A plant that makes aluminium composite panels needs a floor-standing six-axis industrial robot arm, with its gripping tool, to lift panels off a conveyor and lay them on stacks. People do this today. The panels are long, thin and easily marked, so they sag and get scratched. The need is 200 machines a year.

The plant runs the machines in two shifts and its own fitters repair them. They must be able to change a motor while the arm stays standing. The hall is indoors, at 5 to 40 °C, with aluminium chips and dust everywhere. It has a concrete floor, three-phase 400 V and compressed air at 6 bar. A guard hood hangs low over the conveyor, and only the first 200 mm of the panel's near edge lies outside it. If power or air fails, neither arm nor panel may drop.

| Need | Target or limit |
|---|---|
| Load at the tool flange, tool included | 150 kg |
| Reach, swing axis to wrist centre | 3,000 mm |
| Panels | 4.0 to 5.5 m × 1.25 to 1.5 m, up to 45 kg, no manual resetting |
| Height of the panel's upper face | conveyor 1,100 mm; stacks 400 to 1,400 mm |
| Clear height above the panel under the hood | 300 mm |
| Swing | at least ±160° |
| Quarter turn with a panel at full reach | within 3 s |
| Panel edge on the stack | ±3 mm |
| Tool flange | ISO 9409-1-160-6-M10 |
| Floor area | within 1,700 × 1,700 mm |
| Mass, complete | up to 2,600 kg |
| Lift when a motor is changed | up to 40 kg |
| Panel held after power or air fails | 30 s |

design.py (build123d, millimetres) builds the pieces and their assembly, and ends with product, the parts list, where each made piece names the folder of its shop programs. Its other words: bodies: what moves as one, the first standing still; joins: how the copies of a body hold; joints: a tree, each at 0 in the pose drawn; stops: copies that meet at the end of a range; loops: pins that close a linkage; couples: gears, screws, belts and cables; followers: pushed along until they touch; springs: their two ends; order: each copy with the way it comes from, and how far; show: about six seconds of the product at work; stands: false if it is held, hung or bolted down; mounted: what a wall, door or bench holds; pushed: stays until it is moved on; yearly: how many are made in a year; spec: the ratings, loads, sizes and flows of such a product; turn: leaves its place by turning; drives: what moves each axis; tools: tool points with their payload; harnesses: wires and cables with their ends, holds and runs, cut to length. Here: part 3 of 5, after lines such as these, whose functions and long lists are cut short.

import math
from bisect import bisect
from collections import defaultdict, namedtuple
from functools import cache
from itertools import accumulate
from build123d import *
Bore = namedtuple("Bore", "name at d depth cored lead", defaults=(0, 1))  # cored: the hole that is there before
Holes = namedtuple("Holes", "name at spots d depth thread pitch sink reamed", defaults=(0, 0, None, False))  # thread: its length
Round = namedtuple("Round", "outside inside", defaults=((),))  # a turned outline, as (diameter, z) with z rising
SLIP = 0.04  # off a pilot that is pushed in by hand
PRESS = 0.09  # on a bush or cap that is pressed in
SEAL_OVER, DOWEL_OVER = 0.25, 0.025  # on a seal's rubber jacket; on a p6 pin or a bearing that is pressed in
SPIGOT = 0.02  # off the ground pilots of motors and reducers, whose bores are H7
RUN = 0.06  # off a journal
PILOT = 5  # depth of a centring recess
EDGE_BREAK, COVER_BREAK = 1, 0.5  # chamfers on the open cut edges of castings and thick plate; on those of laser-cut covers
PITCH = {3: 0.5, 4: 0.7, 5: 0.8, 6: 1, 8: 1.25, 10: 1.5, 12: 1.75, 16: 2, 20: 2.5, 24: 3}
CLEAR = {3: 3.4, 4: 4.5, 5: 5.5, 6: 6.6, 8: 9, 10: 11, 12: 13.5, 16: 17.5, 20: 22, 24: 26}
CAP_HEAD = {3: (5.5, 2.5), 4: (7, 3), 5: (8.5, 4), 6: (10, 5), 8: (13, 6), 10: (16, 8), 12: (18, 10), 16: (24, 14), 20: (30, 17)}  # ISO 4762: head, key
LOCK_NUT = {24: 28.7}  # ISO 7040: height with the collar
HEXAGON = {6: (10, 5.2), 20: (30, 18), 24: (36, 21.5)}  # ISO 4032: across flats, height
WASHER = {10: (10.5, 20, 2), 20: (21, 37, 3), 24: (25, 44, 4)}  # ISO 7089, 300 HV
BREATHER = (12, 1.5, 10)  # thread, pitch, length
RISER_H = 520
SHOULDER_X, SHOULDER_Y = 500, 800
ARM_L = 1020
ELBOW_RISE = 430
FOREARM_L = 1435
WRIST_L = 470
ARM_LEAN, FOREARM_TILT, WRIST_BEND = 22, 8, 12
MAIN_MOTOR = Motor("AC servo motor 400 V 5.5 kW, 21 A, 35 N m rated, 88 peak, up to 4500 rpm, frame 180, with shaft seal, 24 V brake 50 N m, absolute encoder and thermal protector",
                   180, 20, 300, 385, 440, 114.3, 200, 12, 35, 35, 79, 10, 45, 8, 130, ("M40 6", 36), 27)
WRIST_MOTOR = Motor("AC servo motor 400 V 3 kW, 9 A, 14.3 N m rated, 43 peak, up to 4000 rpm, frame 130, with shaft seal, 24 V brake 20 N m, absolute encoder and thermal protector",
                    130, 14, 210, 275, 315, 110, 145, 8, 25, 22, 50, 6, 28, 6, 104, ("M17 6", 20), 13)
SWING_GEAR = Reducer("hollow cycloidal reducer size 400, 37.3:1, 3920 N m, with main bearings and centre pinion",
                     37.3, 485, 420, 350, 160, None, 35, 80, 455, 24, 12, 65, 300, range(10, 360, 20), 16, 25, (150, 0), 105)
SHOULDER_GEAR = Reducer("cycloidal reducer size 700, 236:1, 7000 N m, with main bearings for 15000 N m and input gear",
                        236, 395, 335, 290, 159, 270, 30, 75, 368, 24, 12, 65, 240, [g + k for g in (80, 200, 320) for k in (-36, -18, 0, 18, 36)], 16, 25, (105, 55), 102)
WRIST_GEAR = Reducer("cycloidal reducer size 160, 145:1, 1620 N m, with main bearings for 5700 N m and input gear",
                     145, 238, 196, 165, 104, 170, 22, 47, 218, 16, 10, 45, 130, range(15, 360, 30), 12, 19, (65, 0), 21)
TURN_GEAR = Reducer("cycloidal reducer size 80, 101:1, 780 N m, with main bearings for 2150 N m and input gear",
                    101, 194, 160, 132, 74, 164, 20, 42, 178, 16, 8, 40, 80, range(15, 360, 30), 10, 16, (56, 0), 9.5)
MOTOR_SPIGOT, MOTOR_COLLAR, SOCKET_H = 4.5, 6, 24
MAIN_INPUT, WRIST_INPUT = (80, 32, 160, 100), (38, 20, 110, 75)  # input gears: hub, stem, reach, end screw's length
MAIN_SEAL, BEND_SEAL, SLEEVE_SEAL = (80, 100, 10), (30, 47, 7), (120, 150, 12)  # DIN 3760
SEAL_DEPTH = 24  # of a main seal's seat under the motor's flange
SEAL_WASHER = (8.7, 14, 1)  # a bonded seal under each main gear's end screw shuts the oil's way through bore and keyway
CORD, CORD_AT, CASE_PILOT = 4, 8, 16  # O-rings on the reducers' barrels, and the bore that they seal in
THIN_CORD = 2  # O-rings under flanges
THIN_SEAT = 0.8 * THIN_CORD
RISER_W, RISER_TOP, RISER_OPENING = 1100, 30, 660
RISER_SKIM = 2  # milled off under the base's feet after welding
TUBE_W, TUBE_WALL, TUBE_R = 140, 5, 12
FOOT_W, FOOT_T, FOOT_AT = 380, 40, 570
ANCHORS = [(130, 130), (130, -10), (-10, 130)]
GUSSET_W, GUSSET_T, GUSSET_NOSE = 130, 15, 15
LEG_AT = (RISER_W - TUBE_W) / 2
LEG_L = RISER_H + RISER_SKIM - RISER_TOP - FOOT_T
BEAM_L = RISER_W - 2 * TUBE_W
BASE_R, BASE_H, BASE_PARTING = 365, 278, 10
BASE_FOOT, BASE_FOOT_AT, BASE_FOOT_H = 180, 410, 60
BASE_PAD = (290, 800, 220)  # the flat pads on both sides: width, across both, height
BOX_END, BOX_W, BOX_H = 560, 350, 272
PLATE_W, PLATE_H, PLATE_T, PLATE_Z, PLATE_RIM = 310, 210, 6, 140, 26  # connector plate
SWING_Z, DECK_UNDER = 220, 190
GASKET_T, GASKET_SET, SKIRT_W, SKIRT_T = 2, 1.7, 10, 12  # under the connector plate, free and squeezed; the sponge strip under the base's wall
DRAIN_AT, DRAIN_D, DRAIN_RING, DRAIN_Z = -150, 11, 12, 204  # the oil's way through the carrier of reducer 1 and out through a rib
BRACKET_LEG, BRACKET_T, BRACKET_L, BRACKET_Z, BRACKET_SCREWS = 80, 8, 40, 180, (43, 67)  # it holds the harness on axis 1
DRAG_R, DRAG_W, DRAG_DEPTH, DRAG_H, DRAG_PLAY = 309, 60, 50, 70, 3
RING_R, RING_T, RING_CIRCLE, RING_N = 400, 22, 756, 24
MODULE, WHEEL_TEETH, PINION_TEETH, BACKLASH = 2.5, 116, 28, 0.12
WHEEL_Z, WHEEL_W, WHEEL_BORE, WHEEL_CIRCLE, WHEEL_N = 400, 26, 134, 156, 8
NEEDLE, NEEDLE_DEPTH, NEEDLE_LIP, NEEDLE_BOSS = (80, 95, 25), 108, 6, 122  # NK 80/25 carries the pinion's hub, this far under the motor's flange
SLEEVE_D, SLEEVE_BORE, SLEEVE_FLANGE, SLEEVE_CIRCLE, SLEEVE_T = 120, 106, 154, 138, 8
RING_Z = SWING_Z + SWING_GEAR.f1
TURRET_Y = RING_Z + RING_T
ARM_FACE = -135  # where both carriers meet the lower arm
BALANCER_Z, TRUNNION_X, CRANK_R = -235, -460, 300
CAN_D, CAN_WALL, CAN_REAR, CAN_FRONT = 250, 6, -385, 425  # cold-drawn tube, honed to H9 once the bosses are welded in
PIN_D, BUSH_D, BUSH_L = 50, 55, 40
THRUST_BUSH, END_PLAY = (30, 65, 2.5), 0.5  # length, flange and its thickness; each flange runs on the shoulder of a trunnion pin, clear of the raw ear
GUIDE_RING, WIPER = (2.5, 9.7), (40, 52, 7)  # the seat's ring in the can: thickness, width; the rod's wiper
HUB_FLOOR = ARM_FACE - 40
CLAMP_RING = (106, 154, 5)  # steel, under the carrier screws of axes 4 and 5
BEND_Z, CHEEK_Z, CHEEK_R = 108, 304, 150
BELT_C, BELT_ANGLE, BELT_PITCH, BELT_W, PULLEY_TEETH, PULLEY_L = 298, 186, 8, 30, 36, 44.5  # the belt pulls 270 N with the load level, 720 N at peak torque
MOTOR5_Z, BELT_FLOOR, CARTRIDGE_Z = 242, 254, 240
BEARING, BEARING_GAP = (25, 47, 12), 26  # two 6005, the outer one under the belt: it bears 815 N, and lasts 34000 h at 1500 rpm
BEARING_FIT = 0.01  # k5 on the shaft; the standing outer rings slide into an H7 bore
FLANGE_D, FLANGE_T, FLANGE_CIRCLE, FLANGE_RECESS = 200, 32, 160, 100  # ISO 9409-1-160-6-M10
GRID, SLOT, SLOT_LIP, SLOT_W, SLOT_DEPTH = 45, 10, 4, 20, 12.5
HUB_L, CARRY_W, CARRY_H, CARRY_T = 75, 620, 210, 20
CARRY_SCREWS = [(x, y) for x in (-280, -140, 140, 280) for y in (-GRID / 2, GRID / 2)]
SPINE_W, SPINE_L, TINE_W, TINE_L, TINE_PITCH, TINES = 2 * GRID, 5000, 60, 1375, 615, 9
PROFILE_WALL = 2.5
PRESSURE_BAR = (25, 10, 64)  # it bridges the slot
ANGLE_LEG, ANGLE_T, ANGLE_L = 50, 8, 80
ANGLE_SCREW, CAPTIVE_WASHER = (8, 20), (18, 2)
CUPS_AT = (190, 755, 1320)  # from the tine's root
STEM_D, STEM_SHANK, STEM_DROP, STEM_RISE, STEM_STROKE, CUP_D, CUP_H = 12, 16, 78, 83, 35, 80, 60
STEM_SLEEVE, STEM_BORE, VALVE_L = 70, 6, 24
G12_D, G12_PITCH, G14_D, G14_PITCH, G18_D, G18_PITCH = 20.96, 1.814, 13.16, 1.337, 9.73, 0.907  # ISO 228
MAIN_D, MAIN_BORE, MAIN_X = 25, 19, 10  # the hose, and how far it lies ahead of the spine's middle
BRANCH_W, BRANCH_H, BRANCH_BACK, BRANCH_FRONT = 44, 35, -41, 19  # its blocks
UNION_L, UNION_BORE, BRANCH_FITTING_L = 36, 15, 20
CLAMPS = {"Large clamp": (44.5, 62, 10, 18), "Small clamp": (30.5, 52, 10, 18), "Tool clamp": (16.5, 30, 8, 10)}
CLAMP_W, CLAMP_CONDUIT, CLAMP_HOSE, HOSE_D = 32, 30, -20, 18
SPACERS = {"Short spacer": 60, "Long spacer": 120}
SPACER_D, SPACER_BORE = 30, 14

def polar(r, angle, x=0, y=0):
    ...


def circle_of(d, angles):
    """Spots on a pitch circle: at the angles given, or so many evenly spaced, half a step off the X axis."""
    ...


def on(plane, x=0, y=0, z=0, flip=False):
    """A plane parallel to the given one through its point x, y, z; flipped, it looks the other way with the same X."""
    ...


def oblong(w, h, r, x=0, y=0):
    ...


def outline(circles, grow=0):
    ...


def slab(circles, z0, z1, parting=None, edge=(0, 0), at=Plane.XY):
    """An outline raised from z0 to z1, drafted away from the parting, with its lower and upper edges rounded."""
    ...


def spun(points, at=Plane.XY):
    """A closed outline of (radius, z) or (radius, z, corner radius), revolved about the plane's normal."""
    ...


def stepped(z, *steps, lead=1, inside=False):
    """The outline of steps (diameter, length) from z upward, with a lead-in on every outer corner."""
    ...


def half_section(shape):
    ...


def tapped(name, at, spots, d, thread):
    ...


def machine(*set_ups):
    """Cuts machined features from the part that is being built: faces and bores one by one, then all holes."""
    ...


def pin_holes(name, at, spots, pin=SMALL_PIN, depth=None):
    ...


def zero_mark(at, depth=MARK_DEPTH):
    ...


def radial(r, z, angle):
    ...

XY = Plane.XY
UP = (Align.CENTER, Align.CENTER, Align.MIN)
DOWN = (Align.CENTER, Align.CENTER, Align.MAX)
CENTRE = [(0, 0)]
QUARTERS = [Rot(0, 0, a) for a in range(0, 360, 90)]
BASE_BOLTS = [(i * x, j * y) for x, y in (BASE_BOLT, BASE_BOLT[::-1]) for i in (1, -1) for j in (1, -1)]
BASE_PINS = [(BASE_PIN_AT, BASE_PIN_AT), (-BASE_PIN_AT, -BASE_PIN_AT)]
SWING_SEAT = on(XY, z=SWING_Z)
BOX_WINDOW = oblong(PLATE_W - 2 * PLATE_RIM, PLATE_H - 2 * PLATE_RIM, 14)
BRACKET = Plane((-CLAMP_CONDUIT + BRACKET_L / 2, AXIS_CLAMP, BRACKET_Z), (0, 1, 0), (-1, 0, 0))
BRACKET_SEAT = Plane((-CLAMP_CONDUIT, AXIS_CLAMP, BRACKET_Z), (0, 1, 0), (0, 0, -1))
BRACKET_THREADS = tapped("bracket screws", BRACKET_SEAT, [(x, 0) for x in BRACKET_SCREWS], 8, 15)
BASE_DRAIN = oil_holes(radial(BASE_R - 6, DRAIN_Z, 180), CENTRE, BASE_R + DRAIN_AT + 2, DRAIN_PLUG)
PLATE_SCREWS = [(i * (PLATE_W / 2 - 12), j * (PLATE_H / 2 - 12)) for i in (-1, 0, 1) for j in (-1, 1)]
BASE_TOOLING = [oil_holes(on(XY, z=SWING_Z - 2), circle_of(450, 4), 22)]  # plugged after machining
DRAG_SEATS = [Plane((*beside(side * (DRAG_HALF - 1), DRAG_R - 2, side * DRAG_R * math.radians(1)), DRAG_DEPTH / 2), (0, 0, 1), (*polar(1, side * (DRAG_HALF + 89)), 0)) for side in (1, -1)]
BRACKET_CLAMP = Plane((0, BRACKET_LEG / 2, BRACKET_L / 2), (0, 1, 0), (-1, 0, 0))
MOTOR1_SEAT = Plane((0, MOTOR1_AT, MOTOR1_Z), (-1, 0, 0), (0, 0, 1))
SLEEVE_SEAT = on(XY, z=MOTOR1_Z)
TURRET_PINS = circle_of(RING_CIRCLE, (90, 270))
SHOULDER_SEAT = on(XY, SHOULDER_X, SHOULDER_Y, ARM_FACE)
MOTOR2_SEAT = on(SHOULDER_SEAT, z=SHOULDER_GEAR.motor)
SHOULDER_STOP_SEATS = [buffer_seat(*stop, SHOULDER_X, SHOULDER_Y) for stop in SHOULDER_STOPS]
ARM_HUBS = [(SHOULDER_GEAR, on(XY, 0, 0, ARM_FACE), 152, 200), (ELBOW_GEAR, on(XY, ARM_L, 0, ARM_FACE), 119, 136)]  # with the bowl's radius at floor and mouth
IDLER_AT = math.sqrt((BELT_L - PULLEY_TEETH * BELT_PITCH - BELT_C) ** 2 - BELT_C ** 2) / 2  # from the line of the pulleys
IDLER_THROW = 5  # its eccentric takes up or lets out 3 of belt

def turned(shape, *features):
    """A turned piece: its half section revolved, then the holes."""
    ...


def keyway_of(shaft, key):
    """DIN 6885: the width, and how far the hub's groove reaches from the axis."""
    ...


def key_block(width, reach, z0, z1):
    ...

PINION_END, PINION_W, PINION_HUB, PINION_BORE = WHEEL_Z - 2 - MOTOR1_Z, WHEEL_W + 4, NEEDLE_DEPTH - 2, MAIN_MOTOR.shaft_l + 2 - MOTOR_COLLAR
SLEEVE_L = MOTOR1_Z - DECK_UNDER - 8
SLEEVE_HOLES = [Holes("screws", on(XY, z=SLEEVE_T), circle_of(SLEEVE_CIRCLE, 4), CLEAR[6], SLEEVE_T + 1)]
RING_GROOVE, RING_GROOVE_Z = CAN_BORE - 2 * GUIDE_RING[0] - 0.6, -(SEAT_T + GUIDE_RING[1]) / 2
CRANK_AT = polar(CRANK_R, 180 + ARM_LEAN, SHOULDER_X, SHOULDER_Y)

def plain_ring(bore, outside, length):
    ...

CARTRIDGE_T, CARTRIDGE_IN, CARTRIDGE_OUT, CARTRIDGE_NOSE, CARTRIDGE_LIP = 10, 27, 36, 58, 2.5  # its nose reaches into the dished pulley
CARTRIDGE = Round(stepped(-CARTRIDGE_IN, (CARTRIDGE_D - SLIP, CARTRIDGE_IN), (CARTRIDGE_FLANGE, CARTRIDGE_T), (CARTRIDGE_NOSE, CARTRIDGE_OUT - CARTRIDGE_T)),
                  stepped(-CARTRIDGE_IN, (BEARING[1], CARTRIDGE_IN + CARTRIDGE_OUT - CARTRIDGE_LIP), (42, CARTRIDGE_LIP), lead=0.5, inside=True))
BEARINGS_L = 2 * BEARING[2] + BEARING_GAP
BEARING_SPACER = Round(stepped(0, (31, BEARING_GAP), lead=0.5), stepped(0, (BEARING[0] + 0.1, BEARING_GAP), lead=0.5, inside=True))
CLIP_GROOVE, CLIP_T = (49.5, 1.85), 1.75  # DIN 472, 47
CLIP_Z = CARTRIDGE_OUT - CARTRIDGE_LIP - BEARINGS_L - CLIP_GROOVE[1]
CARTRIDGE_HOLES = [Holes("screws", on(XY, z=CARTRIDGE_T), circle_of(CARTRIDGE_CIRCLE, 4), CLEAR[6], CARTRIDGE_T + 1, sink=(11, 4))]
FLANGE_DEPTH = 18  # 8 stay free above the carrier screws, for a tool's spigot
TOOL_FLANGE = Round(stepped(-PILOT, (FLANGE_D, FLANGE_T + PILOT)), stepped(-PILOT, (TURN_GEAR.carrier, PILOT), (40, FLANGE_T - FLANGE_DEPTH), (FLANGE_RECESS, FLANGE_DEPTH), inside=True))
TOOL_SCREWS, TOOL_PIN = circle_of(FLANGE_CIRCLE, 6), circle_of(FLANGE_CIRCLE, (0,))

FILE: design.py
TOOL_FLANGE_HOLES = [Holes("carrier screws", on(XY, z=FLANGE_T - FLANGE_DEPTH), circle_of(TURN_GEAR.out_circle, TURN_GEAR.out_angles), CLEAR[10], FLANGE_T - FLANGE_DEPTH + 1),
                     tapped("tool screws", on(XY, z=FLANGE_T), TOOL_SCREWS, 10, 20), pin_holes("tool pin", on(XY, z=FLANGE_T), TOOL_PIN),
                     pin_holes("carrier pin", on(XY, flip=True), [TURN_GEAR.pin]), zero_mark(radial(FLANGE_D / 2, FLANGE_T / 2, 180))]


def make_bearing_cartridge():
    with BuildPart() as cartridge:
        revolve(half_section(CARTRIDGE), Axis.Z)
        with Locations((0, 0, CLIP_Z)):
            Cylinder(CLIP_GROOVE[0] / 2, CLIP_GROOVE[1], align=UP, mode=Mode.SUBTRACT)
        machine(CARTRIDGE_HOLES)
    return cartridge.part


def make_bearing_spacer():
    return turned(BEARING_SPACER)


def make_tool_flange():
    return turned(TOOL_FLANGE, *TOOL_FLANGE_HOLES)


# ---- Clamp spacers, connector plate and board
SOCKETS_AT, SOCKET_CUT, SOCKET_HOLES = (-98, -36), (35, 112), (32, 130)  # heavy-duty housings, size 24B
SOCKET_SCREWS = [(x + i * SOCKET_HOLES[0] / 2, j * SOCKET_HOLES[1] / 2) for x in SOCKETS_AT for i in (1, -1) for j in (1, -1)]
BOARD_W, BOARD_H, BOARD_T, BOARD_AT, BOARD_HOLE, STANDOFF_L = 76, 120, 1.6, 48, 3.2, 10
BOARD_HOLES = [(i * (BOARD_W / 2 - 5), j * (BOARD_H / 2 - 5)) for i in (1, -1) for j in (1, 0, -1)]
ENCODER_SOCKETS, FEEDBACK_SOCKET = [(-26, 48 - 18 * k) for k in range(6)], (0, 50)
ENCODER_PINS = ["SCREEN", "+5V", "GND", "D{}+", "D{}-", "VBAT", "GND"]
FEEDBACK_PINS = [pin for rail, sign in (("+5V_IN", "+"), ("GND", "-")) for pin in (rail, rail, *[f"D{axis}{sign}" for axis in range(1, 7)], "SCREEN")]
BOARD_POSTS = [(BOARD_AT + x, y) for x, y in BOARD_HOLES]
PLATE_OUTLINE = oblong(PLATE_W, PLATE_H, 10)
CELL_D, CELL_L, CELL_AT = 26.2, 50, 108  # IEC R14, size C; its holder opens from outside
HOLDER_D, HOLDER_CUT, HOLDER_T, HOLDER_NECK, HOLDER_PITCH = 32, 33, 5, 14, 1.5
HOLDER_SCREWS = [(CELL_AT, side * 25) for side in (1, -1)]
EARTH_AT = (0, -62)
PLATE_THREADS = [Holes(name, on(XY, z=PLATE_T), spots, d, PLATE_T, PLATE_T, PITCH[d]) for name, spots, d in (("socket screws", SOCKET_SCREWS + HOLDER_SCREWS, 4), ("standoffs", BOARD_POSTS, 3), ("earth stud", [EARTH_AT], 6))]


def make_spacer(name):
    return plain_ring(SPACER_BORE, SPACER_D, SPACERS[name])


def make_connector_plate():
    with BuildPart() as plate:
        with BuildSketch():
            add(outline(PLATE_OUTLINE))
            with Locations(*PLATE_SCREWS):
                Circle(CLEAR[6] / 2, mode=Mode.SUBTRACT)
            with Locations(*[(x, 0) for x in SOCKETS_AT]):
                RectangleRounded(*SOCKET_CUT, 2, mode=Mode.SUBTRACT)
            with Locations((CELL_AT, 0)):
                Circle(HOLDER_CUT / 2, mode=Mode.SUBTRACT)
        extrude(amount=PLATE_T)
        chamfer(plate.faces().sort_by(Axis.Z)[-1].outer_wire().edges(), COVER_BREAK)
        machine(PLATE_THREADS)
    return plate.part


def make_plate_gasket():
    with BuildPart() as gasket:
        with BuildSketch():
            add(outline(PLATE_OUTLINE))
            add(outline(BOX_WINDOW), mode=Mode.SUBTRACT)
            with Locations(*PLATE_SCREWS):
                Circle(CLEAR[6] / 2, mode=Mode.SUBTRACT)
        extrude(amount=GASKET_T)
    return gasket.part


def make_encoder_board():
    with BuildPart() as board:
        with BuildSketch():
            Rectangle(BOARD_W, BOARD_H)
            with Locations(*BOARD_HOLES):
                Circle(BOARD_HOLE / 2, mode=Mode.SUBTRACT)
        extrude(amount=BOARD_T)
    return board.part


# ---- Gripper
HUB_PILOT = 120
GRIPPER_HUB = Round(stepped(-6, (FLANGE_RECESS - SLIP, 6), (190, HUB_L), (HUB_PILOT - SLIP, 6)), stepped(-6, (94, HUB_L + 12), lead=0.5, inside=True))
HUB_HOLES = [Holes("tool screws", on(XY, z=HUB_L), TOOL_SCREWS, CLEAR[10], HUB_L + 1), pin_holes("flange pin", on(XY, flip=True), TOOL_PIN), pin_holes("plate pin", on(XY, z=HUB_L), TOOL_PIN)]
CARRY_OUTLINE = [(CARRY_W / 2 - 12, GRID - 12, 12), (0, 0, CARRY_H / 2), (12 - CARRY_W / 2, GRID - 12, 12), (12 - CARRY_W / 2, 12 - GRID, 12), (0, 0, CARRY_H / 2), (CARRY_W / 2 - 12, 12 - GRID, 12)]
CARRY_HOLES = [Bore("hub pilot", on(XY, z=CARRY_T), HUB_PILOT + SLIP, CARRY_T + 0.5, HUB_PILOT - 4),
               Holes("spine screws", on(XY, z=CARRY_T), CARRY_SCREWS, CLEAR[8], CARRY_T + 0.5),
               Holes("tool screws", on(XY, z=CARRY_T), [(-y, x) for x, y in TOOL_SCREWS], CLEAR[10], CARRY_T + 0.5, sink=(18, 11)),
               pin_holes("hub pin", on(XY, z=CARRY_T), [(-y, x) for x, y in TOOL_PIN], depth=CARRY_T + 0.5)]
SPINE_HOLES = [Holes("ways for two tool screws", on(Plane.YZ, 0, SPINE_L / 2, GRID), circle_of(FLANGE_CIRCLE, 2), 18, SPINE_W + 1)]  # so the comb comes off with its plate
TINE_ROOT = 4  # ahead of the spine's back, for the end cap
TINE_SCREWS = [GRID / 2 - TINE_ROOT, 3 * GRID / 2 - TINE_ROOT]
TINE_SINK = TINE_W - SLOT_DEPTH - PROFILE_WALL - PRESSURE_BAR[1]  # the heads pass into the hollow, and bear on the bar
TINE_HOLES = [Holes("spine screws", on(Plane.XZ, z=TINE_W / 2), [(0, z) for z in TINE_SCREWS], CLEAR[8], TINE_W, sink=(15, TINE_SINK)),
              Holes("spring plungers", on(Plane.XZ, z=TINE_W / 2), [(0, z) for z in CUPS_AT], STEM_SHANK + 0.5, TINE_W + 1)]
BOTH_SLOTS = [(-GRID / 2, 0), (GRID / 2, 0)]
BAR_HOLES = Holes("spine screws", radial(PRESSURE_BAR[1] / 2, 0, -90), BOTH_SLOTS, CLEAR[8], PRESSURE_BAR[1] + 1)
ANGLE_HOLES = [Holes(name, on(radial(ANGLE_T, 0, angle), 0, side * TINE_W / 2), BOTH_SLOTS, CLEAR[8], ANGLE_T + 1) for name, angle, side in (("spine screws", 90, 1), ("tine screws", 0, -1))]


def profile_of(width):
    """Outline and voids of a square T-slot profile with one or two slots a side."""
    half, slots = width / 2, width // GRID
    centres = [(k - (slots - 1) / 2) * GRID for k in range(slots)]
    flank = [(SLOT / 2, 0), (SLOT / 2, SLOT_LIP), (SLOT_W / 2, SLOT_LIP), (SLOT_W / 2, SLOT_DEPTH - 2.3), (SLOT_W / 2 - 4, SLOT_DEPTH)]
    slot = [(-u, v) for u, v in flank] + flank[::-1]
    side = [(half - v, c + u) for c in centres for u, v in slot] + [polar(3, a, half - 3, half - 3) for a in (0, 30, 60, 90)]
    box = lambda x0, x1, y0, y1: [(x0, y0), (x1, y0), (x1, y1), (x0, y1)]
    turns = [lambda x, y: (x, y), lambda x, y: (-y, x), lambda x, y: (-x, -y), lambda x, y: (y, -x)]
    near, far, core = centres[-1] + SLOT_W / 2 + PROFILE_WALL, half - PROFILE_WALL, half - SLOT_DEPTH - PROFILE_WALL
    cut = max(2 * core + 3.5 - near, near + 1)
    pockets = [[(near, cut), (cut, near), (far, near), (far, far), (near, far)]] + [box(half - SLOT_DEPTH, far, -10, 10)] * (slots - 1)
    return [turn(*p) for turn in turns for p in side], [[turn(*p) for p in pocket] for turn in turns for pocket in pockets] + [box(-core, core, -core, core)]


def profile_bar(width, length, holes=()):
    rim, voids = profile_of(width)
    with BuildPart() as bar:
        with BuildSketch():
            Polygon(*rim, align=None)
            for void in voids:
                Polygon(*void, align=None, mode=Mode.SUBTRACT)
        extrude(amount=length)
        machine(holes)
    return bar.part


def make_spine():
    return profile_bar(SPINE_W, SPINE_L, SPINE_HOLES)


def make_tine():
    return profile_bar(TINE_W, TINE_L, TINE_HOLES)


def make_pressure_bar():
    with BuildPart() as bar:
        Box(*PRESSURE_BAR)
        machine([BAR_HOLES])
    return bar.part


def make_tine_angle():
    with BuildPart() as angle:
        with BuildSketch():
            Rectangle(ANGLE_LEG, ANGLE_T, align=Align.MIN)
            Rectangle(ANGLE_T, ANGLE_LEG, align=Align.MIN)
        extrude(amount=ANGLE_L / 2, both=True)
        machine(ANGLE_HOLES)
    return angle.part


def main_port(r, angle):
    return Holes("G1/2", radial(r, BRANCH_H / 2, angle), CENTRE, G12_D, BRANCH_W / 2 + 7, 13, G12_PITCH)


BRANCH_PORTS = [main_port(BRANCH_W / 2, angle) for angle in (-90, 90)]
BRANCH_OUTLET = Holes("G1/4", radial(BRANCH_FRONT, BRANCH_H / 2, 0), CENTRE, G14_D, BRANCH_FRONT - 4, 9, G14_PITCH)
BRANCH_SCREW = Holes("screw", on(XY, z=BRANCH_H), [(-GRID / 2 - MAIN_X, 0)], CLEAR[8], BRANCH_H + 1)
BLOCK_HOLES = {"Branch block": [*BRANCH_PORTS, BRANCH_OUTLET, BRANCH_SCREW], "End block": [BRANCH_PORTS[0], BRANCH_OUTLET, BRANCH_SCREW]}


def make_branch_block(name):
    with BuildPart() as block:
        with Locations((BRANCH_BACK, 0)):
            Box(BRANCH_FRONT - BRANCH_BACK, BRANCH_W, BRANCH_H, align=(Align.MIN, Align.CENTER, Align.MIN))
        for hole in BLOCK_HOLES[name]:
            machine([hole])
    return block.part


def make_gripper_hub():
    return turned(GRIPPER_HUB, *HUB_HOLES)


def make_carrier_plate():
    with BuildPart() as plate:
        extrude(outline(CARRY_OUTLINE), CARRY_T)
        chamfer(plate.edges().filter_by(XY), EDGE_BREAK)
        machine(CARRY_HOLES)
    return plate.part


# ---- Bought units. A motor's flange lies on z = 0 and its shaft points down; a reducer's carrier face lies on z = 0.
def octagon(side, corner):
    h, c = side / 2, side / 2 - corner
    return Face(Wire.make_polygon([(h, c), (c, h), (-c, h), (-h, c), (-h, -c), (-c, -h), (c, -h), (h, -c)]))


def socket_mouths(m):
    """The power and the feedback socket of a motor."""
    return radial(m.side / 2 + SOCKET_H, m.brake - m.plug[1], 0), radial(m.cap / 2 + SOCKET_H, (m.brake + m.length) / 2, 0)


def make_motor_stator(m):
    with BuildPart() as stator:
        extrude(outline(oblong(m.side, m.side, m.side / 9)), m.flange)
        extrude(octagon(m.side, 0.34 * m.side), m.stator)
        Cylinder((m.pilot - SPIGOT) / 2, MOTOR_SPIGOT, align=DOWN)
        chamfer(stator.faces().sort_by(Axis.Z)[0].edges(), 0.5)
        add(rotor_outline(m, 0.05, 0.5), mode=Mode.SUBTRACT)
        machine([Holes("screws", on(XY, z=m.flange), circle_of(m.circle, 4), CLEAR[m.screw], m.flange)])
    return stator.part


def rotor_outline(m, play=0.0, gap=0.0):
    journal, core, z0, z1 = m.shaft / 2 + 4 + play, m.side / 4 + gap, m.flange + 25 - play, m.stator - 25 + play
    return spun([(0, -MOTOR_COLLAR), (journal, -MOTOR_COLLAR), (journal, z0), (core, z0), (core, z1), (journal, z1), (journal, m.brake - 4 + gap), (5 + gap, m.brake - 4 + gap), (5 + gap, m.brake + 20 + gap), (0, m.brake + 20 + gap)])


def feather(shaft, key, z0, length):
    width, reach = keyway_of(shaft, key)
    return key_block(width - 0.02, reach - 0.3, z0, z0 + length)


def make_motor_rotor(m):
    with BuildPart() as rotor:
        add(rotor_outline(m))
        Cylinder((m.shaft - 0.02) / 2, m.shaft_l, align=DOWN)
        chamfer(rotor.faces().sort_by(Axis.Z)[0].edges(), 1)
        add(feather(m.shaft, m.key, -MOTOR_COLLAR - 6 - m.key_l, m.key_l))
        machine([shaft_end(m)])
    return rotor.part


def shaft_end(m):
    return tapped("end screw", on(XY, z=-m.shaft_l, flip=True), CENTRE, m.end_screw, 3 * m.end_screw)


def make_motor_brake(m):
    r = m.plug[1] / 2
    with BuildPart() as brake:
        extrude(Pos(0, 0, m.stator) * octagon(m.side, 0.34 * m.side), m.brake - m.stator)
        chamfer(brake.faces().filter_by(Axis.Z).edges(), 2)
        add(spun([(0, -SOCKET_H - 2), (r + 5, -SOCKET_H - 2), (r + 5, -14), (r, -14), (r, 0), (0, 0)], socket_mouths(m)[0]))
        add(rotor_outline(m, 0.05, 0.5), mode=Mode.SUBTRACT)
    return brake.part

def make_motor_encoder(m):
    with BuildPart() as encoder:
        add(spun([(0, m.brake), (m.cap / 2, m.brake), (m.cap / 2, m.length, 6), (0, m.length)]))
        add(spun([(0, -SOCKET_H - 4), (10, -SOCKET_H - 4), (10, -14), (7, -14), (7, 0), (0, 0)], socket_mouths(m)[1]))
        add(rotor_outline(m, 0.05, 0.5), mode=Mode.SUBTRACT)
    return encoder.part


def carrier_outline(g, play=0.0):
    r, race = (g.carrier - SPIGOT) / 2 + play, g.carrier / 2 + 6 + play
    return spun([(0, 0), (r - 1, 0), (r, 1), (r, 18 - play), (race, 18 - play), (race, g.length - 12 + play), (r, g.length - 12 + play), (r, g.length), (0, g.length)])


def carrier_threads(g):
    return tapped("carrier screws", on(XY, flip=True), circle_of(g.out_circle, [-a for a in g.out_angles]), g.out_screw, 2 * g.out_screw + 2)


def make_reducer_case(g):
    r, groove, z = (g.barrel - SPIGOT) / 2, g.barrel / 2 - 0.8 * CORD, g.f1 + CORD_AT
    with BuildPart() as case:
        add(spun([(0, PILOT + 3), (r - 2, PILOT + 3), (r - 2, g.f0), (g.flange / 2, g.f0), (g.flange / 2, g.f1), (r, g.f1), (r, z - 0.7 * CORD), (groove, z - 0.7 * CORD),
                  (groove, z + 0.7 * CORD), (r, z + 0.7 * CORD), (r, g.length - 1), (r - 1, g.length), (0, g.length)]))
        add(carrier_outline(g, 0.05), mode=Mode.SUBTRACT)
        machine([Holes("screws", on(XY, z=g.f1), circle_of(g.case_circle, g.case_n), CLEAR[g.case_screw], g.f1 - g.f0)])
    return case.part


def make_reducer_carrier(g, *bore, holes=()):
    """bore: the room for the input, as (diameter, from z, to z)."""
    with BuildPart() as carrier:
        add(carrier_outline(g))
        for d, z0, z1 in bore:
            with Locations((0, 0, z0)):
                Cylinder(d / 2, z1 - z0, align=UP, mode=Mode.SUBTRACT)
        machine([carrier_threads(g), pin_holes("carrier pin", on(XY, *g.pin, flip=True), CENTRE), *holes])
    return carrier.part


def input_room(g, gear):
    return gear[1] + 1, g.motor - gear[2] - 12, g.length


def make_input_gear(m, gear):
    hub, stem, reach, _ = gear
    socket = m.shaft_l + 2
    with BuildPart() as shaft:
        revolve(half_section(Round(stepped(-reach, (stem, reach - socket - 12), (hub, socket + 12 - MOTOR_COLLAR)),
                                   stepped(-reach, (m.end_screw + 0.4, reach - socket), (m.shaft, socket - MOTOR_COLLAR), lead=0.4, inside=True))), Axis.Z)
        add(key_block(*keyway_of(m.shaft, m.key), -socket, 0), mode=Mode.SUBTRACT)
    return shaft.part


PINION_TUBE, PINION_TUBE_Z, PINION_RACE = 150, 120, (164, 24)
SWING_BORE = [(138, 0, SWING_GEAR.length), (PINION_TUBE + 0.1, PINION_TUBE_Z, SWING_GEAR.length), (PINION_RACE[0] + 0.1, PINION_TUBE_Z - 0.05, PINION_TUBE_Z + PINION_RACE[1] + 0.05)]
SWING_OIL_WAY = Holes("oil way", on(XY, DRAIN_AT, flip=True), CENTRE, DRAIN_D, SWING_GEAR.length)
WHEEL_THREADS = tapped("wheel screws", on(XY, z=WHEEL_Z - SWING_Z), circle_of(WHEEL_CIRCLE, WHEEL_N), 8, 16)


def make_centre_pinion():
    top = WHEEL_Z - SWING_Z
    return turned(Round(stepped(PINION_TUBE_Z, PINION_RACE, (PINION_TUBE, SWING_GEAR.length + 0.1 - PINION_TUBE_Z - PINION_RACE[1]), (176, top - SWING_GEAR.length - 0.1), (WHEEL_BORE - SLIP, 8)),
                        [(SLEEVE_D + 4, PINION_TUBE_Z), (SLEEVE_D + 4, top + 8)]), WHEEL_THREADS)


PULLEY_Z = MOTOR5_Z + MOTOR_COLLAR
BEARINGS_Z = CARTRIDGE_Z + CARTRIDGE_OUT - CARTRIDGE_LIP - BEARINGS_L
BEND_SHAFT_END, BEND_KEY_L = MOTOR5_Z + WRIST_MOTOR.shaft_l, 18
BEND_SHAFT_THREAD = tapped("end screw", on(XY, z=BEND_SHAFT_END), CENTRE, 6, 18)
BEND_KEY = Pos(WRIST_MOTOR.shaft / 2 - 0.5, 0, BEND_SHAFT_END - BEND_KEY_L)


def make_bend_input_gear():
    """The seal's land begins 1 clear of the carrier. The bearings' seat ends short, so that the pulley's hub clamps both inner rings and their spacer."""
    start, land, neck = BEND_Z + WRIST_GEAR.motor - WRIST_INPUT[2], BEND_Z + WRIST_GEAR.length + 1, BEARINGS_Z + BEARINGS_L - 0.5
    steps = (WRIST_INPUT[1], land - start), (BEND_SEAL[0], BEARINGS_Z - land), (BEARING[0] + BEARING_FIT, neck - BEARINGS_Z), (WRIST_MOTOR.shaft - 0.02, BEND_SHAFT_END - neck)
    with BuildPart() as shaft:
        revolve(half_section(Round(stepped(start, *steps, lead=0.8))), Axis.Z)
        with Locations(BEND_KEY):
            Box(WRIST_MOTOR.key, WRIST_MOTOR.key - 0.02, BEND_KEY_L, align=UP, mode=Mode.SUBTRACT)
        machine([BEND_SHAFT_THREAD])
    return shaft.part


def make_key():
    with BuildPart() as key:
        Box(WRIST_MOTOR.key, WRIST_MOTOR.key - 0.02, BEND_KEY_L, align=UP)
    return key.part


PULLEY_R, PULLEY_HUB, BELT_LAND, BELT_BACK = PULLEY_TEETH * BELT_PITCH / math.tau, 8.5, 0.69, 1.5
PULLEY_W, PULLEY_FLANGE, PULLEY_DISH = BELT_W + 2, 1.5, 2  # the dish clears the cartridge's nose by so much
BELT_PATH = [(-BELT_C / 2, 0, PULLEY_R), (0, -IDLER_AT, PULLEY_R), (BELT_C / 2, 0, PULLEY_R)]
BELT_Z = PULLEY_Z + PULLEY_HUB + (PULLEY_W - BELT_W) / 2


def toothed_rim(z):
    with BuildPart() as rim:
        with BuildSketch(on(XY, z=z)):
            Circle(PULLEY_R - BELT_LAND)
            with PolarLocations(PULLEY_R - 1.7, PULLEY_TEETH):
                Circle(2.6, mode=Mode.SUBTRACT)
        extrude(amount=PULLEY_W)
    return rim.part


def make_pulley(flange_z, dished=False):
    """Each pulley has one flange, on opposite sides: the two guide the belt, and it slides on without prising."""
    hub_z = BEARINGS_Z + BEARINGS_L - PULLEY_Z if dished else 0
    with BuildPart() as pulley:
        add(toothed_rim(PULLEY_HUB))
        with Locations((0, 0, flange_z)):
            Cylinder(PULLEY_R + 3, PULLEY_FLANGE, align=UP)
        if dished:
            Cylinder(CARTRIDGE_NOSE / 2 + PULLEY_DISH, CARTRIDGE_Z + CARTRIDGE_OUT + PULLEY_DISH - PULLEY_Z, align=UP, mode=Mode.SUBTRACT)
        with Locations((0, 0, hub_z)):
            Cylinder(16, PULLEY_L - hub_z, align=UP)
        Cylinder(WRIST_MOTOR.shaft / 2, PULLEY_L, align=UP, mode=Mode.SUBTRACT)
        add(key_block(*keyway_of(WRIST_MOTOR.shaft, WRIST_MOTOR.key), 0, PULLEY_L), mode=Mode.SUBTRACT)
    return pulley.part


def make_belt():
    with BuildPart() as belt:
        with BuildSketch():  # back and cords, without the teeth
            add(outline(BELT_PATH, BELT_BACK))
            add(outline(BELT_PATH, -BELT_LAND), mode=Mode.SUBTRACT)
        extrude(amount=BELT_W)
    return belt.part


IDLER_L = 35


def make_tension_roller():
    with BuildPart() as roller:
        add(toothed_rim(1))
        Cylinder(14, IDLER_L, align=UP)
        machine([Holes("screw", on(XY, z=IDLER_L), [(IDLER_THROW, 0)], CLEAR[8], IDLER_L)])
    return roller.part


def make_lip_seal(d, outside, width):
    r = (outside + SEAL_OVER) / 2
    return spun([(r, 0), (r, width), (d / 2 + 1, width), (d / 2 - 0.3, 0.3 * width), (d / 2 + 2, 0.1 * width), (d / 2 + 3, width - 2), (outside / 2 - 2, width - 2), (outside / 2 - 2, 0)])


def make_o_ring(g):
    with BuildPart() as ring:
        Torus(g.barrel / 2 - 0.3 * CORD, CORD / 2)
    return ring.part


def make_thin_ring(bore):
    with BuildPart() as ring:
        Torus((bore + THIN_CORD) / 2, THIN_CORD / 2)
    return ring.part


def make_circlip():
    outer, lug, back, hole, gap = CLIP_GROOVE[0] / 2, 6.4, 4.4, 2.5, 7.3
    eyes = [(side * (gap / 2 + hole), -20) for side in (-1, 1)]
    with BuildPart() as clip:
        with BuildSketch():
            Circle(outer)
            with Locations((0, -0.2 * back)):
                Circle(outer - 0.8 * back, mode=Mode.SUBTRACT)
            with Locations(*eyes):
                Circle(0.45 * lug)
                Circle(hole / 2, mode=Mode.SUBTRACT)
            Rectangle(gap, 2 * outer, align=(Align.CENTER, Align.MAX), mode=Mode.SUBTRACT)
        extrude(amount=CLIP_T)
    return clip.part


def make_cap_screw(d, length):
    head, key = CAP_HEAD[d]
    with BuildPart() as screw:
        add(spun([(0, -length), (0.42 * d, -length), (d / 2, 0.08 * d - length), (d / 2, 0), (head / 2, 0), (head / 2, 0.9 * d), (head / 2 - 0.1 * d, d), (0, d)]))
        with BuildSketch(on(XY, z=d)):
            RegularPolygon(key / 2, 6, major_radius=False)
        extrude(amount=-0.55 * d, mode=Mode.SUBTRACT)
    return screw.part


def make_angle_screw():
    with BuildPart() as screw:  # with its captive washer as one
        add(make_cap_screw(*ANGLE_SCREW))
        Cylinder(CAPTIVE_WASHER[0] / 2, CAPTIVE_WASHER[1], align=DOWN)
    return screw.part


def hexagon(flats, height, bore=0, stud=(0, 0)):
    with BuildPart() as part:
        with BuildSketch():
            RegularPolygon(flats / 2, 6, major_radius=False)
        extrude(amount=height)
        if stud[0]:
            Cylinder(stud[0] / 2, stud[1], align=DOWN)
        if bore:
            with Locations((0, 0, height)):
                Cylinder(bore / 2, height - 2 * bool(stud[0]), align=DOWN, mode=Mode.SUBTRACT)
    return part.part


def make_nut(d):
    return hexagon(*HEXAGON[d], d)


def make_lock_nut(d):
    with BuildPart() as nut:
        add(make_nut(d))
        add(plain_ring(d, 0.9 * HEXAGON[d][0], LOCK_NUT[d]))
    return nut.part


def make_screw_plug(size):
    d, _, length = size
    with BuildPart() as plug:
        Cylinder(d / 2, length, align=DOWN)
        with BuildSketch():
            RegularPolygon(d / 4, 6, major_radius=False)
        extrude(amount=-length / 2, mode=Mode.SUBTRACT)
    return plug.part


def make_breather():
    d, _, length = BREATHER
    with BuildPart() as breather:  # its baffle and filter are left out
        add(hexagon(17, 7, stud=(d, length)))
        add(spun([(0, 7), (5.5, 7), (5.5, 20), (8, 20), (8, 28, 3), (0, 28)]))
        with Locations((0, 0, 19)):
            Cylinder(3, 19 + length, align=DOWN, mode=Mode.SUBTRACT)
        with Locations(on(Plane.YZ, 0, 17)):
            Cylinder(1.5, d, mode=Mode.SUBTRACT)
    return breather.part


def make_stud(d, length):
    return turned(Round(stepped(0, (d, length))))


def make_locating_pin(size, diamond=False):
    """The shank points down. A diamond head bears only along Y, and is free along X."""
    d, length = size
    with BuildPart() as pin:
        revolve(half_section(Round(stepped(-length, (d + DOWEL_OVER, length), (d - SPIGOT, length)))), Axis.Z)
        if diamond:
            with BuildSketch():
                Circle(d)
                Polygon((0.35 * d, 0), (0, 0.65 * d), (-0.35 * d, 0), (0, -0.65 * d), align=None, mode=Mode.SUBTRACT)
            extrude(amount=length, mode=Mode.SUBTRACT)
    return pin.part


def make_buffer(d, length, stud, stud_l):
    return spun([(0, -stud_l), (stud / 2, -stud_l), (stud / 2, 0), (d / 2, 0), (d / 2, length, 4), (0, length)])  # with its plate and stud as one


def make_thrust_bush():
    length, flange, thickness = THRUST_BUSH
    return turned(Round(stepped(thickness - length, (BUSH_D + PRESS, length - thickness), (flange, thickness), lead=0.5), [(PIN_D, thickness - length), (PIN_D, thickness)]))


def make_guide_ring():
    thickness, width = GUIDE_RING
    with BuildPart() as ring:
        with BuildSketch():
            Circle(RING_GROOVE / 2 + thickness)
            Circle(RING_GROOVE / 2, mode=Mode.SUBTRACT)
            Rectangle(CAN_D, 4, align=(Align.MIN, Align.CENTER), mode=Mode.SUBTRACT)
        extrude(amount=width - 0.2)
    return ring.part


def make_grease_nipple():
    with BuildPart() as nipple:
        add(hexagon(7, 3, stud=(6, 5.5)))
        add(spun([(0, 3), (2.2, 3), (2.2, 6), (3.25, 7.5), (2, 10), (0, 10)]))
    return nipple.part


def make_skirt_seal():
    with BuildPart() as strip:
        with BuildSketch(on(XY, z=(RISER_SKIM + BASE_PARTING) / 2)):
            for less, mode in ((0, Mode.ADD), (SKIRT_W, Mode.SUBTRACT)):
                Circle(BASE_R - less, mode=mode)
                add(outline(oblong(*BASE_PAD[:2], 24), -less), mode=mode)
                add(outline(oblong(RISER_W / 2, BOX_W, 16, RISER_W / 4), -less), mode=mode)
        extrude(amount=SKIRT_T / 2, both=True)
    return strip.part


def make_cell_holder():
    with BuildPart() as holder:
        add(slab(oblong(38, 60, 8), 0, HOLDER_T))
        with Locations((0, 0, HOLDER_NECK)):
            Cylinder(HOLDER_D / 2, CELL_L + 5, align=DOWN)
            Cylinder(CELL_D / 2 + 0.3, CELL_L, align=DOWN, mode=Mode.SUBTRACT)  # its contacts are left out
        machine([Holes("screws", on(XY, -CELL_AT, 0, HOLDER_T), HOLDER_SCREWS, CLEAR[4], HOLDER_T)])
    return holder.part


def make_cell_cap():
    return spun([(0, 0), (HOLDER_D / 2, 0), (HOLDER_D / 2, -8), (HOLDER_D / 2 + 3, -8), (HOLDER_D / 2 + 3, 4, 2), (0, 4)])


def make_clamp(name):
    bore, height, screw, _ = CLAMPS[name]
    with BuildPart() as clamp:  # both halves as one
        with BuildSketch(Plane.YZ):
            with Locations(((CLAMP_CONDUIT + bore / 2 + CLAMP_HOSE - HOSE_D / 2) / 2, height / 2)):
                RectangleRounded(CLAMP_CONDUIT + bore / 2 - CLAMP_HOSE + HOSE_D / 2 + 16, height, 12)
            for y, d in ((CLAMP_CONDUIT, bore), (CLAMP_HOSE, HOSE_D)):
                with Locations((y, height / 2)):
                    Circle(d / 2, mode=Mode.SUBTRACT)
        extrude(amount=CLAMP_W / 2, both=True)
        Cylinder(CLEAR[screw] / 2, height, align=UP, mode=Mode.SUBTRACT)
    return clamp.part


HOUSING_H, HOOD_H, HOOD_GLAND = 28, 72, 30


def make_bulkhead_housing():
    with BuildPart() as housing:
        add(slab(oblong(44, 142, 4), 0, 5))
        add(slab(oblong(43, 120, 6), 5, HOUSING_H))
        add(slab(oblong(SOCKET_CUT[0] - 1, SOCKET_CUT[1] - 1, 3), -12, 0))
        machine([Holes("screws", on(XY, z=5), [(x - SOCKETS_AT[0], y) for x, y in SOCKET_SCREWS[:4]], CLEAR[4], 5)])
    return housing.part


def make_plug_hood():
    with BuildPart() as hood:
        add(slab(oblong(43, 120, 10), 0, HOOD_H, 0, (0, 6)))
        add(spun([(0, HOOD_H), (17, HOOD_H), (17, HOOD_H + HOOD_GLAND, 4), (0, HOOD_H + HOOD_GLAND)]))
    return hood.part


def make_slot_nut():
    with BuildPart() as nut:
        with BuildSketch(Plane.YZ):
            with Locations((0, -0.5)):
                Rectangle(SLOT - 0.4, SLOT_LIP, align=(Align.CENTER, Align.MAX))
            with Locations((0, -SLOT_LIP)):
                Rectangle(SLOT_W - 1, 6, align=(Align.CENTER, Align.MAX))
        extrude(amount=10, both=True)
        Cylinder(4, 30, mode=Mode.SUBTRACT)
    return nut.part


def make_end_cap(width):
    with BuildPart() as cap:
        add(slab(oblong(width, width, 3), 0, TINE_ROOT - 0.5))
        with BuildSketch():
            plug = 2 * profile_of(width)[1][-1][2][0] + PRESS  # its ribs are left out
            Rectangle(plug, plug)
        extrude(amount=-8)
    return cap.part


VALVE_Z, PLUNGER_HEX = VALVE_L - STEM_DROP, 8
PLUNGER_PORTS = [Holes("G1/4", on(XY, z=VALVE_Z, flip=True), CENTRE, G14_D, 9, 9, G14_PITCH), Holes("G1/8", on(XY, z=STEM_RISE), CENTRE, G18_D, 8, 8, G18_PITCH)]
VALVE_PORT = Holes("G1/4", on(XY, z=-VALVE_L, flip=True), CENTRE, G14_D, 12, 12, G14_PITCH)


def make_plunger_sleeve():
    with BuildPart() as sleeve:
        add(Pos(0, 0, -PLUNGER_HEX) * hexagon(22, PLUNGER_HEX, STEM_D + RUN))
        add(plain_ring(STEM_D + RUN, STEM_SHANK, STEM_SLEEVE))
    return sleeve.part


def make_plunger_rod():
    """It stands where its spring holds it, at the lower end of its stroke."""
    foot = -VALVE_Z - PLUNGER_HEX - STEM_STROKE
    return turned(Round(stepped(VALVE_Z, (19, foot), (STEM_D, STEM_STROKE + PLUNGER_HEX + STEM_SLEEVE), (14, STEM_RISE - STEM_SLEEVE), lead=0.3), [(STEM_BORE, VALVE_Z), (STEM_BORE, STEM_RISE)]), *PLUNGER_PORTS)


def make_flow_valve():
    with BuildPart() as valve:  # its ball and seat are left out
        add(Pos(0, 0, -VALVE_L) * hexagon(17, VALVE_L, STEM_BORE))
        add(plain_ring(STEM_BORE, G14_D, 7))
        machine([VALVE_PORT])
    return valve.part


def make_suction_cup():
    r, fold = CUP_D / 2, 0.46 * CUP_D  # the cup and its brass nipple as one
    return spun([(3, 9), (G14_D / 2, 9), (G14_D / 2, 0), (10.5, 0), (10.5, -16), (fold, -27), (fold, -31), (24, -44), (r, 1 - CUP_H), (r, -CUP_H), (r - 3, -CUP_H), (20, -44), (fold - 5, -29), (8, -19), (3, -19)])


FITTING_Z, FITTING_ARM, VACUUM_D = 16, 22, 8


def make_stem_fitting(arms):
    with BuildPart() as fitting:
        add(hexagon(13, 6, stud=(G18_D, 6)))
        Cylinder(5, FITTING_Z, align=UP)
        with BuildSketch(on(Plane.YZ, 0, FITTING_Z, -FITTING_ARM)):
            Circle(7)
        extrude(amount=FITTING_ARM + (FITTING_ARM if arms == 2 else 8))
        with BuildSketch(on(Plane.YZ, 0, FITTING_Z, -FITTING_ARM)):
            Circle(3)
        extrude(amount=FITTING_ARM + (FITTING_ARM if arms == 2 else 4), mode=Mode.SUBTRACT)
        with Locations((0, 0, FITTING_Z)):
            Cylinder(2.8, 30, align=DOWN, mode=Mode.SUBTRACT)
    return fitting.part


def straight_fitting(stud, flats, d, length, bore):
    with BuildPart() as fitting:  # with its nut or collet as one
        add(hexagon(flats, 7, stud=stud))
        revolve(half_section(Round(stepped(7, (stud[0], 3), (d, length - 10)))), Axis.Z)
        Cylinder(bore / 2, 2 * length, mode=Mode.SUBTRACT)
    return fitting.part


def make_hose_union():
    return straight_fitting((G12_D, 11), 24, 31, UNION_L, UNION_BORE)


def make_branch_fitting():
    return straight_fitting((G14_D, 7), 17, 15, BRANCH_FITTING_L, STEM_BORE)


EJECTOR_L, EJECTOR_W, EJECTOR_H = 200, 70, 110
EJECTOR_PORTS = [main_port(EJECTOR_L / 2, angle) for angle in (90, -90)]
EJECTOR_SCREWS = [(GRID / 2 - MAIN_X, side * 60) for side in (1, -1)]


def make_ejector():
    with BuildPart() as ejector:
        add(slab(oblong(EJECTOR_W, EJECTOR_L, 8), 0, EJECTOR_H, edge=(0, 5)))
        with Locations((0, 0, EJECTOR_H)):
            Cylinder(22, 60, align=UP)  # silencer
        machine(EJECTOR_PORTS, [Holes("screws", on(XY, z=EJECTOR_H), EJECTOR_SCREWS, CLEAR[8], EJECTOR_H, sink=(15, EJECTOR_H - BRANCH_H))])
    return ejector.part


# ---- Where the links stand
BASE = Pos(0, 0, RISER_H)
TURRET = Plane((0, 0, RISER_H), (-1, 0, 0), (0, 1, 0)).location
ARM = TURRET * Pos(SHOULDER_X, SHOULDER_Y) * Rot(0, 0, 90 + ARM_LEAN)
ELBOW = ARM * Pos(ARM_L, 0) * Rot(0, 0, FOREARM_TILT - 90 - ARM_LEAN)
FOREARM = ELBOW * Pos(0, ELBOW_RISE)
WRIST = FOREARM * Pos(FOREARM_L, 0) * Rot(0, 0, WRIST_BEND)
HAND = WRIST * Pos(WRIST_L, 0)
BALANCER = TURRET * Plane((TRUNNION_X, SHOULDER_Y, BALANCER_Z), (0, 0, 1), (CRANK_AT[0] - TRUNNION_X, CRANK_AT[1] - SHOULDER_Y, 0)).location
OVER = Rot(180, 0, 0)
FORWARD = Plane.YZ.location

# ---- Every copy, with its body, in the order of assembly
PLACES, BODIES, JOINS, SCREWS = defaultdict(list), defaultdict(list), [], {}


def point(place, *at):
    return [round(v, 3) for v in (place * Pos(*at or (0, 0, 0))).position]


def way(place, *along):
    return [round(v, 6) for v in (place * Pos(*along or (0, 0, 1))).position - place.position]


def put(piece, link, *places):
    PLACES[piece] += places
    names = [f"{piece}-{len(PLACES[piece]) - k}" for k in range(len(places))][::-1]
    BODIES[link] += names
    return names


def step(names, side, travel):
    return {"put": names, "from": side, "travel": travel}


def group(name, steps, side, travel):
    return [{"group": name, "steps": steps}, step(["@" + name], side, travel)]


def join(how, names, others):
    JOINS.extend([a, others[k % len(others)], how] for k, a in enumerate(names))
    return names


def screws(d, length, link, place, spots=CENTRE, reach=5):
    """Cap screws whose heads bear on the place's XY plane."""
    SCREWS[f"Screw M{d}x{length}"] = d, length
    return step(put(f"Screw M{d}x{length}", link, *[place * Pos(*s) for s in spots]), way(place), length + reach)


def reducer(name, g, at, case_link, carrier_link, extra=()):
    """The steps that bolt a reducer's case into its housing."""
    unit = put(f"{name} case", case_link, at) + put(f"{name} carrier", carrier_link, at) + list(extra)
    ring = put(f"{name} O-ring", case_link, at * Pos(0, 0, g.f1 + CORD_AT))
    return [*group(unit[0] + " with its O-ring", [{"put": unit}, step(ring, way(at), g.length)], way(at * OVER), g.length + 60),
            screws(g.case_screw, g.case_l, case_link, at * Pos(0, 0, g.f0) * OVER, circle_of(g.case_circle, g.case_n))]


def carrier_screws(g, at, link, floor):
    return screws(g.out_screw, floor + g.out_bite, link, at * Pos(0, 0, -floor) * OVER, carrier_threads(g).spots)


def pin(name, link, at, spot, seat):
    """A locating pin, pressed into the copy named as its seat; a diamond is free toward the middle."""
    return step(join("press", put(name, link, at * Pos(*spot) * Rot(0, 0, math.degrees(math.atan2(*spot[::-1])))), [seat]), way(at), 30)


def pin_pair(link, at, spots, seat):
    return [pin(name, link, at, spot, seat) for name, spot in zip(("Round pin 16", "Diamond pin 16"), spots)]


def ringed_screws(at, link, floor, travel):
    """A steel ring spreads the preload of the carrier screws over an aluminium link."""
    ring = at * Pos(0, 0, -floor) * OVER
    return [step(put("Clamp ring", link, ring), way(ring), travel), carrier_screws(WRIST_GEAR, at, link, floor + CLAMP_RING[2])]


def thin_ring(name, at, link):
    return step(put(f"{name} O-ring", link, at * Pos(0, 0, -THIN_SEAT / 2)), way(at), 10)


MOTORS = {}


def input_gear(axis, gear, reach, screw_l, turn=0):
    m, at, _ = MOTORS[axis]
    rotor, end, sealed = f"rotor {axis}", at * Pos(0, 0, -reach) * OVER, m is MAIN_MOTOR
    washer = [step(put("Seal washer", rotor, end), way(end), 10)] if sealed else []
    return [step(put(gear, rotor, at * Rot(0, 0, turn)), way(end), reach + 20), *washer, screws(m.end_screw, screw_l, rotor, end * Pos(0, 0, SEAL_WASHER[2] * sealed))]


def motor(axis, m, at, link, gear=None, reach=0, screw_l=0, turn=0):
    """The steps that fit a motor, bare or with its input gear on the shaft. reach: how deep it goes into the housing."""
    size, rotor = "Main motor" if m is MAIN_MOTOR else "Wrist motor", f"rotor {axis}"
    parts = [put(f"{size} {part}", link, at)[0] for part in ("stator", "brake", "encoder")] + put(f"{size} rotor", rotor, at * Rot(0, 0, turn))
    MOTORS[axis] = m, at, parts
    steps = [{"put": parts}, *(input_gear(axis, gear, reach, screw_l, turn) if gear else [])]
    ring = [thin_ring("Motor", at, link)] if axis in (4, 6) else []
    return [*ring, *group(f"motor {axis}", steps, way(at), reach + 10), screws(m.screw, m.screw_l, link, at * Pos(0, 0, m.flange), circle_of(m.circle, 4), m.length)]


def main_seal(at, link, housing):
    return step(join("press", put("Input seal", link, at * Pos(0, 0, -SEAL_DEPTH)), [housing]), way(at), 40)


def buffers(name, frame, seats, link):
    return [step(put(name, link, at), way(at), 30) for at in [frame * seat.location for seat in seats]]


HOLDERS = {}


def clamp(key, at, link, turn, size="Large clamp", spacer=None):
    rise, (_, height, screw, bite) = SPACERS.get(spacer, 0), CLAMPS[size]
    place = at * Pos(0, 0, rise) * Rot(0, 0, turn)
    name = put(size, link, place)
    HOLDERS[key] = name[0], place * Pos(0, 0, height / 2)
    return [*([step(put(spacer, link, at), way(at), 10)] if spacer else []), step(name, way(at), 10), screws(screw, rise + height + bite, link, place * Pos(0, 0, height))]


def riser_steps():
    feet = put("Riser foot", "frame", *[q * Pos(FOOT_AT, FOOT_AT) for q in QUARTERS])
    legs = join("weld", put("Riser leg", "frame", *[q * Pos(LEG_AT, LEG_AT, FOOT_T) * Rot(0, 0, 180) for q in QUARTERS]), feet)
    steps = [{"put": feet}, step(legs, [0, 0, 1], 20)]
    for z in (FOOT_T + TUBE_W / 2, FOOT_T + LEG_L - TUBE_W / 2):
        beams = put("Riser beam", "frame", *[q * Plane((BEAM_L / 2, LEG_AT, z), (0, -1, 0), (-1, 0, 0)).location for q in QUARTERS])
        join("weld", join("weld", beams, legs), legs[1:] + legs[:1])
        steps += [step(beams[k::2], [0, 0, 1], LEG_L) for k in (0, 1)]
    sides = [Pos(RISER_W / 2, LEG_AT + GUSSET_T / 2, FOOT_T), Pos(LEG_AT - GUSSET_T / 2, RISER_W / 2, FOOT_T) * Rot(0, 0, 90)]
    gussets = put("Riser gusset", "frame", *[q * side * Rot(90, 0, 0) for side in sides for q in QUARTERS])
    top = put("Riser top", "frame", Pos(0, 0, FOOT_T + LEG_L))
    join("weld", legs + beams, top)
    anchors = [q * Pos(FOOT_AT + x, FOOT_AT + y) for q in QUARTERS for x, y in ANCHORS]
    return [*steps, step(join("weld", join("weld", gussets, legs), feet), [0, 0, 1], LEG_L), step(top, [0, 0, 1], 20),
            step(put("Anchor stud", "frame", *anchors), [0, 0, 1], 60), step(put("Washer M20", "frame", *[a * Pos(0, 0, FOOT_T) for a in anchors]), [0, 0, 1], 50),
            step(put("Nut M20", "frame", *[a * Pos(0, 0, FOOT_T + WASHER[20][2]) for a in anchors]), [0, 0, 1], 50),
            *pin_pair("frame", BASE, BASE_PINS, top[0])]


def swing_steps():
    seat, motor_at, sleeve_at = BASE * SWING_SEAT.location, BASE * MOTOR1_SEAT.location, BASE * SLEEVE_SEAT.location
    housing = put("Swing housing", "turret", BASE)
    drive = reducer("Swing reducer", SWING_GEAR, seat, "turret", "frame", put("Swing reducer centre pinion", "centre gear", seat))
    drive[0]["steps"] += [step(put("Swing wheel", "centre gear", BASE * Pos(0, 0, WHEEL_Z)), [0, 0, 1], 20), screws(8, 40, "centre gear", BASE * Pos(0, 0, WHEEL_Z + WHEEL_W), WHEEL_THREADS.spots)]
    column = [{"put": housing}, *drive, step(join("press", put("Needle bearing", "turret", motor_at * Pos(0, 0, -NEEDLE_DEPTH)), housing), [0, 0, 1], NEEDLE_DEPTH + 5),
              main_seal(motor_at, "turret", housing[0]), *pin_pair("turret", BASE * Pos(0, 0, TURRET_Y), TURRET_PINS, housing[0]),
              step(put("Turret", "turret", TURRET), [0, 0, 1], 300), screws(16, 45, "turret", BASE * Pos(0, 0, RING_Z) * OVER, circle_of(RING_CIRCLE, RING_N))]
    base, bracket_at, block_at = put("Base", "frame", BASE), BASE * BRACKET.location, BASE * Pos(0, 0, BASE_H - DRAG_DEPTH)
    bracket = [{"put": put("Clamp bracket", "frame", bracket_at)}, *clamp("base", bracket_at * BRACKET_CLAMP.location, "frame", 0, "Small clamp")]
    block = [{"put": put("Drag block", "drag block", block_at)}, *buffers("Drag buffer", block_at, DRAG_SEATS, "drag block")]
    foot = [{"put": base}, step(join("press", put("Sleeve seal", "frame", seat * Pos(0, 0, -THIN_CORD) * OVER), base), [0, 0, 1], 30), thin_ring("Carrier", seat, "frame"),
            thin_ring("Drain", seat * Pos(DRAIN_AT, 0), "frame"), plugs(BASE, BASE_DRAIN, "frame", "Drain plug"), plugs(BASE, BASE_TOOLING[0], "frame"), pin("Diamond pin 10", "frame", seat, SWING_GEAR.pin, base[0]),
            *group("bracket", bracket, [0, 0, -1], BRACKET_Z), screws(8, 20, "frame", BASE * on(BRACKET_SEAT, z=BRACKET_T).location, BRACKET_THREADS.spots),
            step(join("glue", put("Skirt seal", "frame", BASE), base), [0, 0, -1], 20), *group("drag stop", block, [0, 0, 1], DRAG_H),
            *group("column", column, [0, 0, 1], 100), carrier_screws(SWING_GEAR, seat, "frame", SWING_Z - DECK_UNDER)]
    bolts = [BASE * Pos(x, y, BASE_FOOT_H) for x, y in BASE_BOLTS]
    return [*group("foot", foot, [0, 0, 1], 60), step(put("Washer M24", "frame", *bolts), [0, 0, 1], 10), step(put("Base bolt", "frame", *[b * Pos(0, 0, WASHER[24][2]) for b in bolts]), [0, 0, 1], 95),
            thin_ring("Sleeve", sleeve_at, "turret"), step(put("Cable sleeve", "turret", sleeve_at), [0, 0, 1], SLEEVE_L + 5), screws(6, 20, "turret", sleeve_at * Pos(0, 0, SLEEVE_T), SLEEVE_HOLES[0].spots),
            *motor(1, MAIN_MOTOR, motor_at, "turret", "Swing pinion", -PINION_END, 120, 180 / PINION_TEETH)]


def shoulder_steps():
    seat, motor_at = TURRET * SHOULDER_SEAT.location, TURRET * MOTOR2_SEAT.location * Rot(0, 0, 180)
    steps = reducer("Arm reducer", SHOULDER_GEAR, seat, "turret", "lower arm")
    PLACES["Arm reducer carrier"][0] = hub = ARM * ARM_HUBS[0][1].location
    arm = [{"put": put("Lower arm", "lower arm", ARM)}, *[pin("Diamond pin 10", "lower arm", ARM * at.location, gear.pin, "Lower arm-1") for gear, at, _, _ in ARM_HUBS]]
    return [*steps, main_seal(motor_at, "turret", "Turret-1"), *motor(2, MAIN_MOTOR, motor_at, "turret", "Arm reducer input gear", *MAIN_INPUT[2:]), *buffers("Stop buffer", TURRET, SHOULDER_STOP_SEATS, "turret"),
            *group("lower arm", arm, way(ARM * OVER), 120), carrier_screws(SHOULDER_GEAR, hub, "lower arm", ARM_FACE - HUB_FLOOR)]
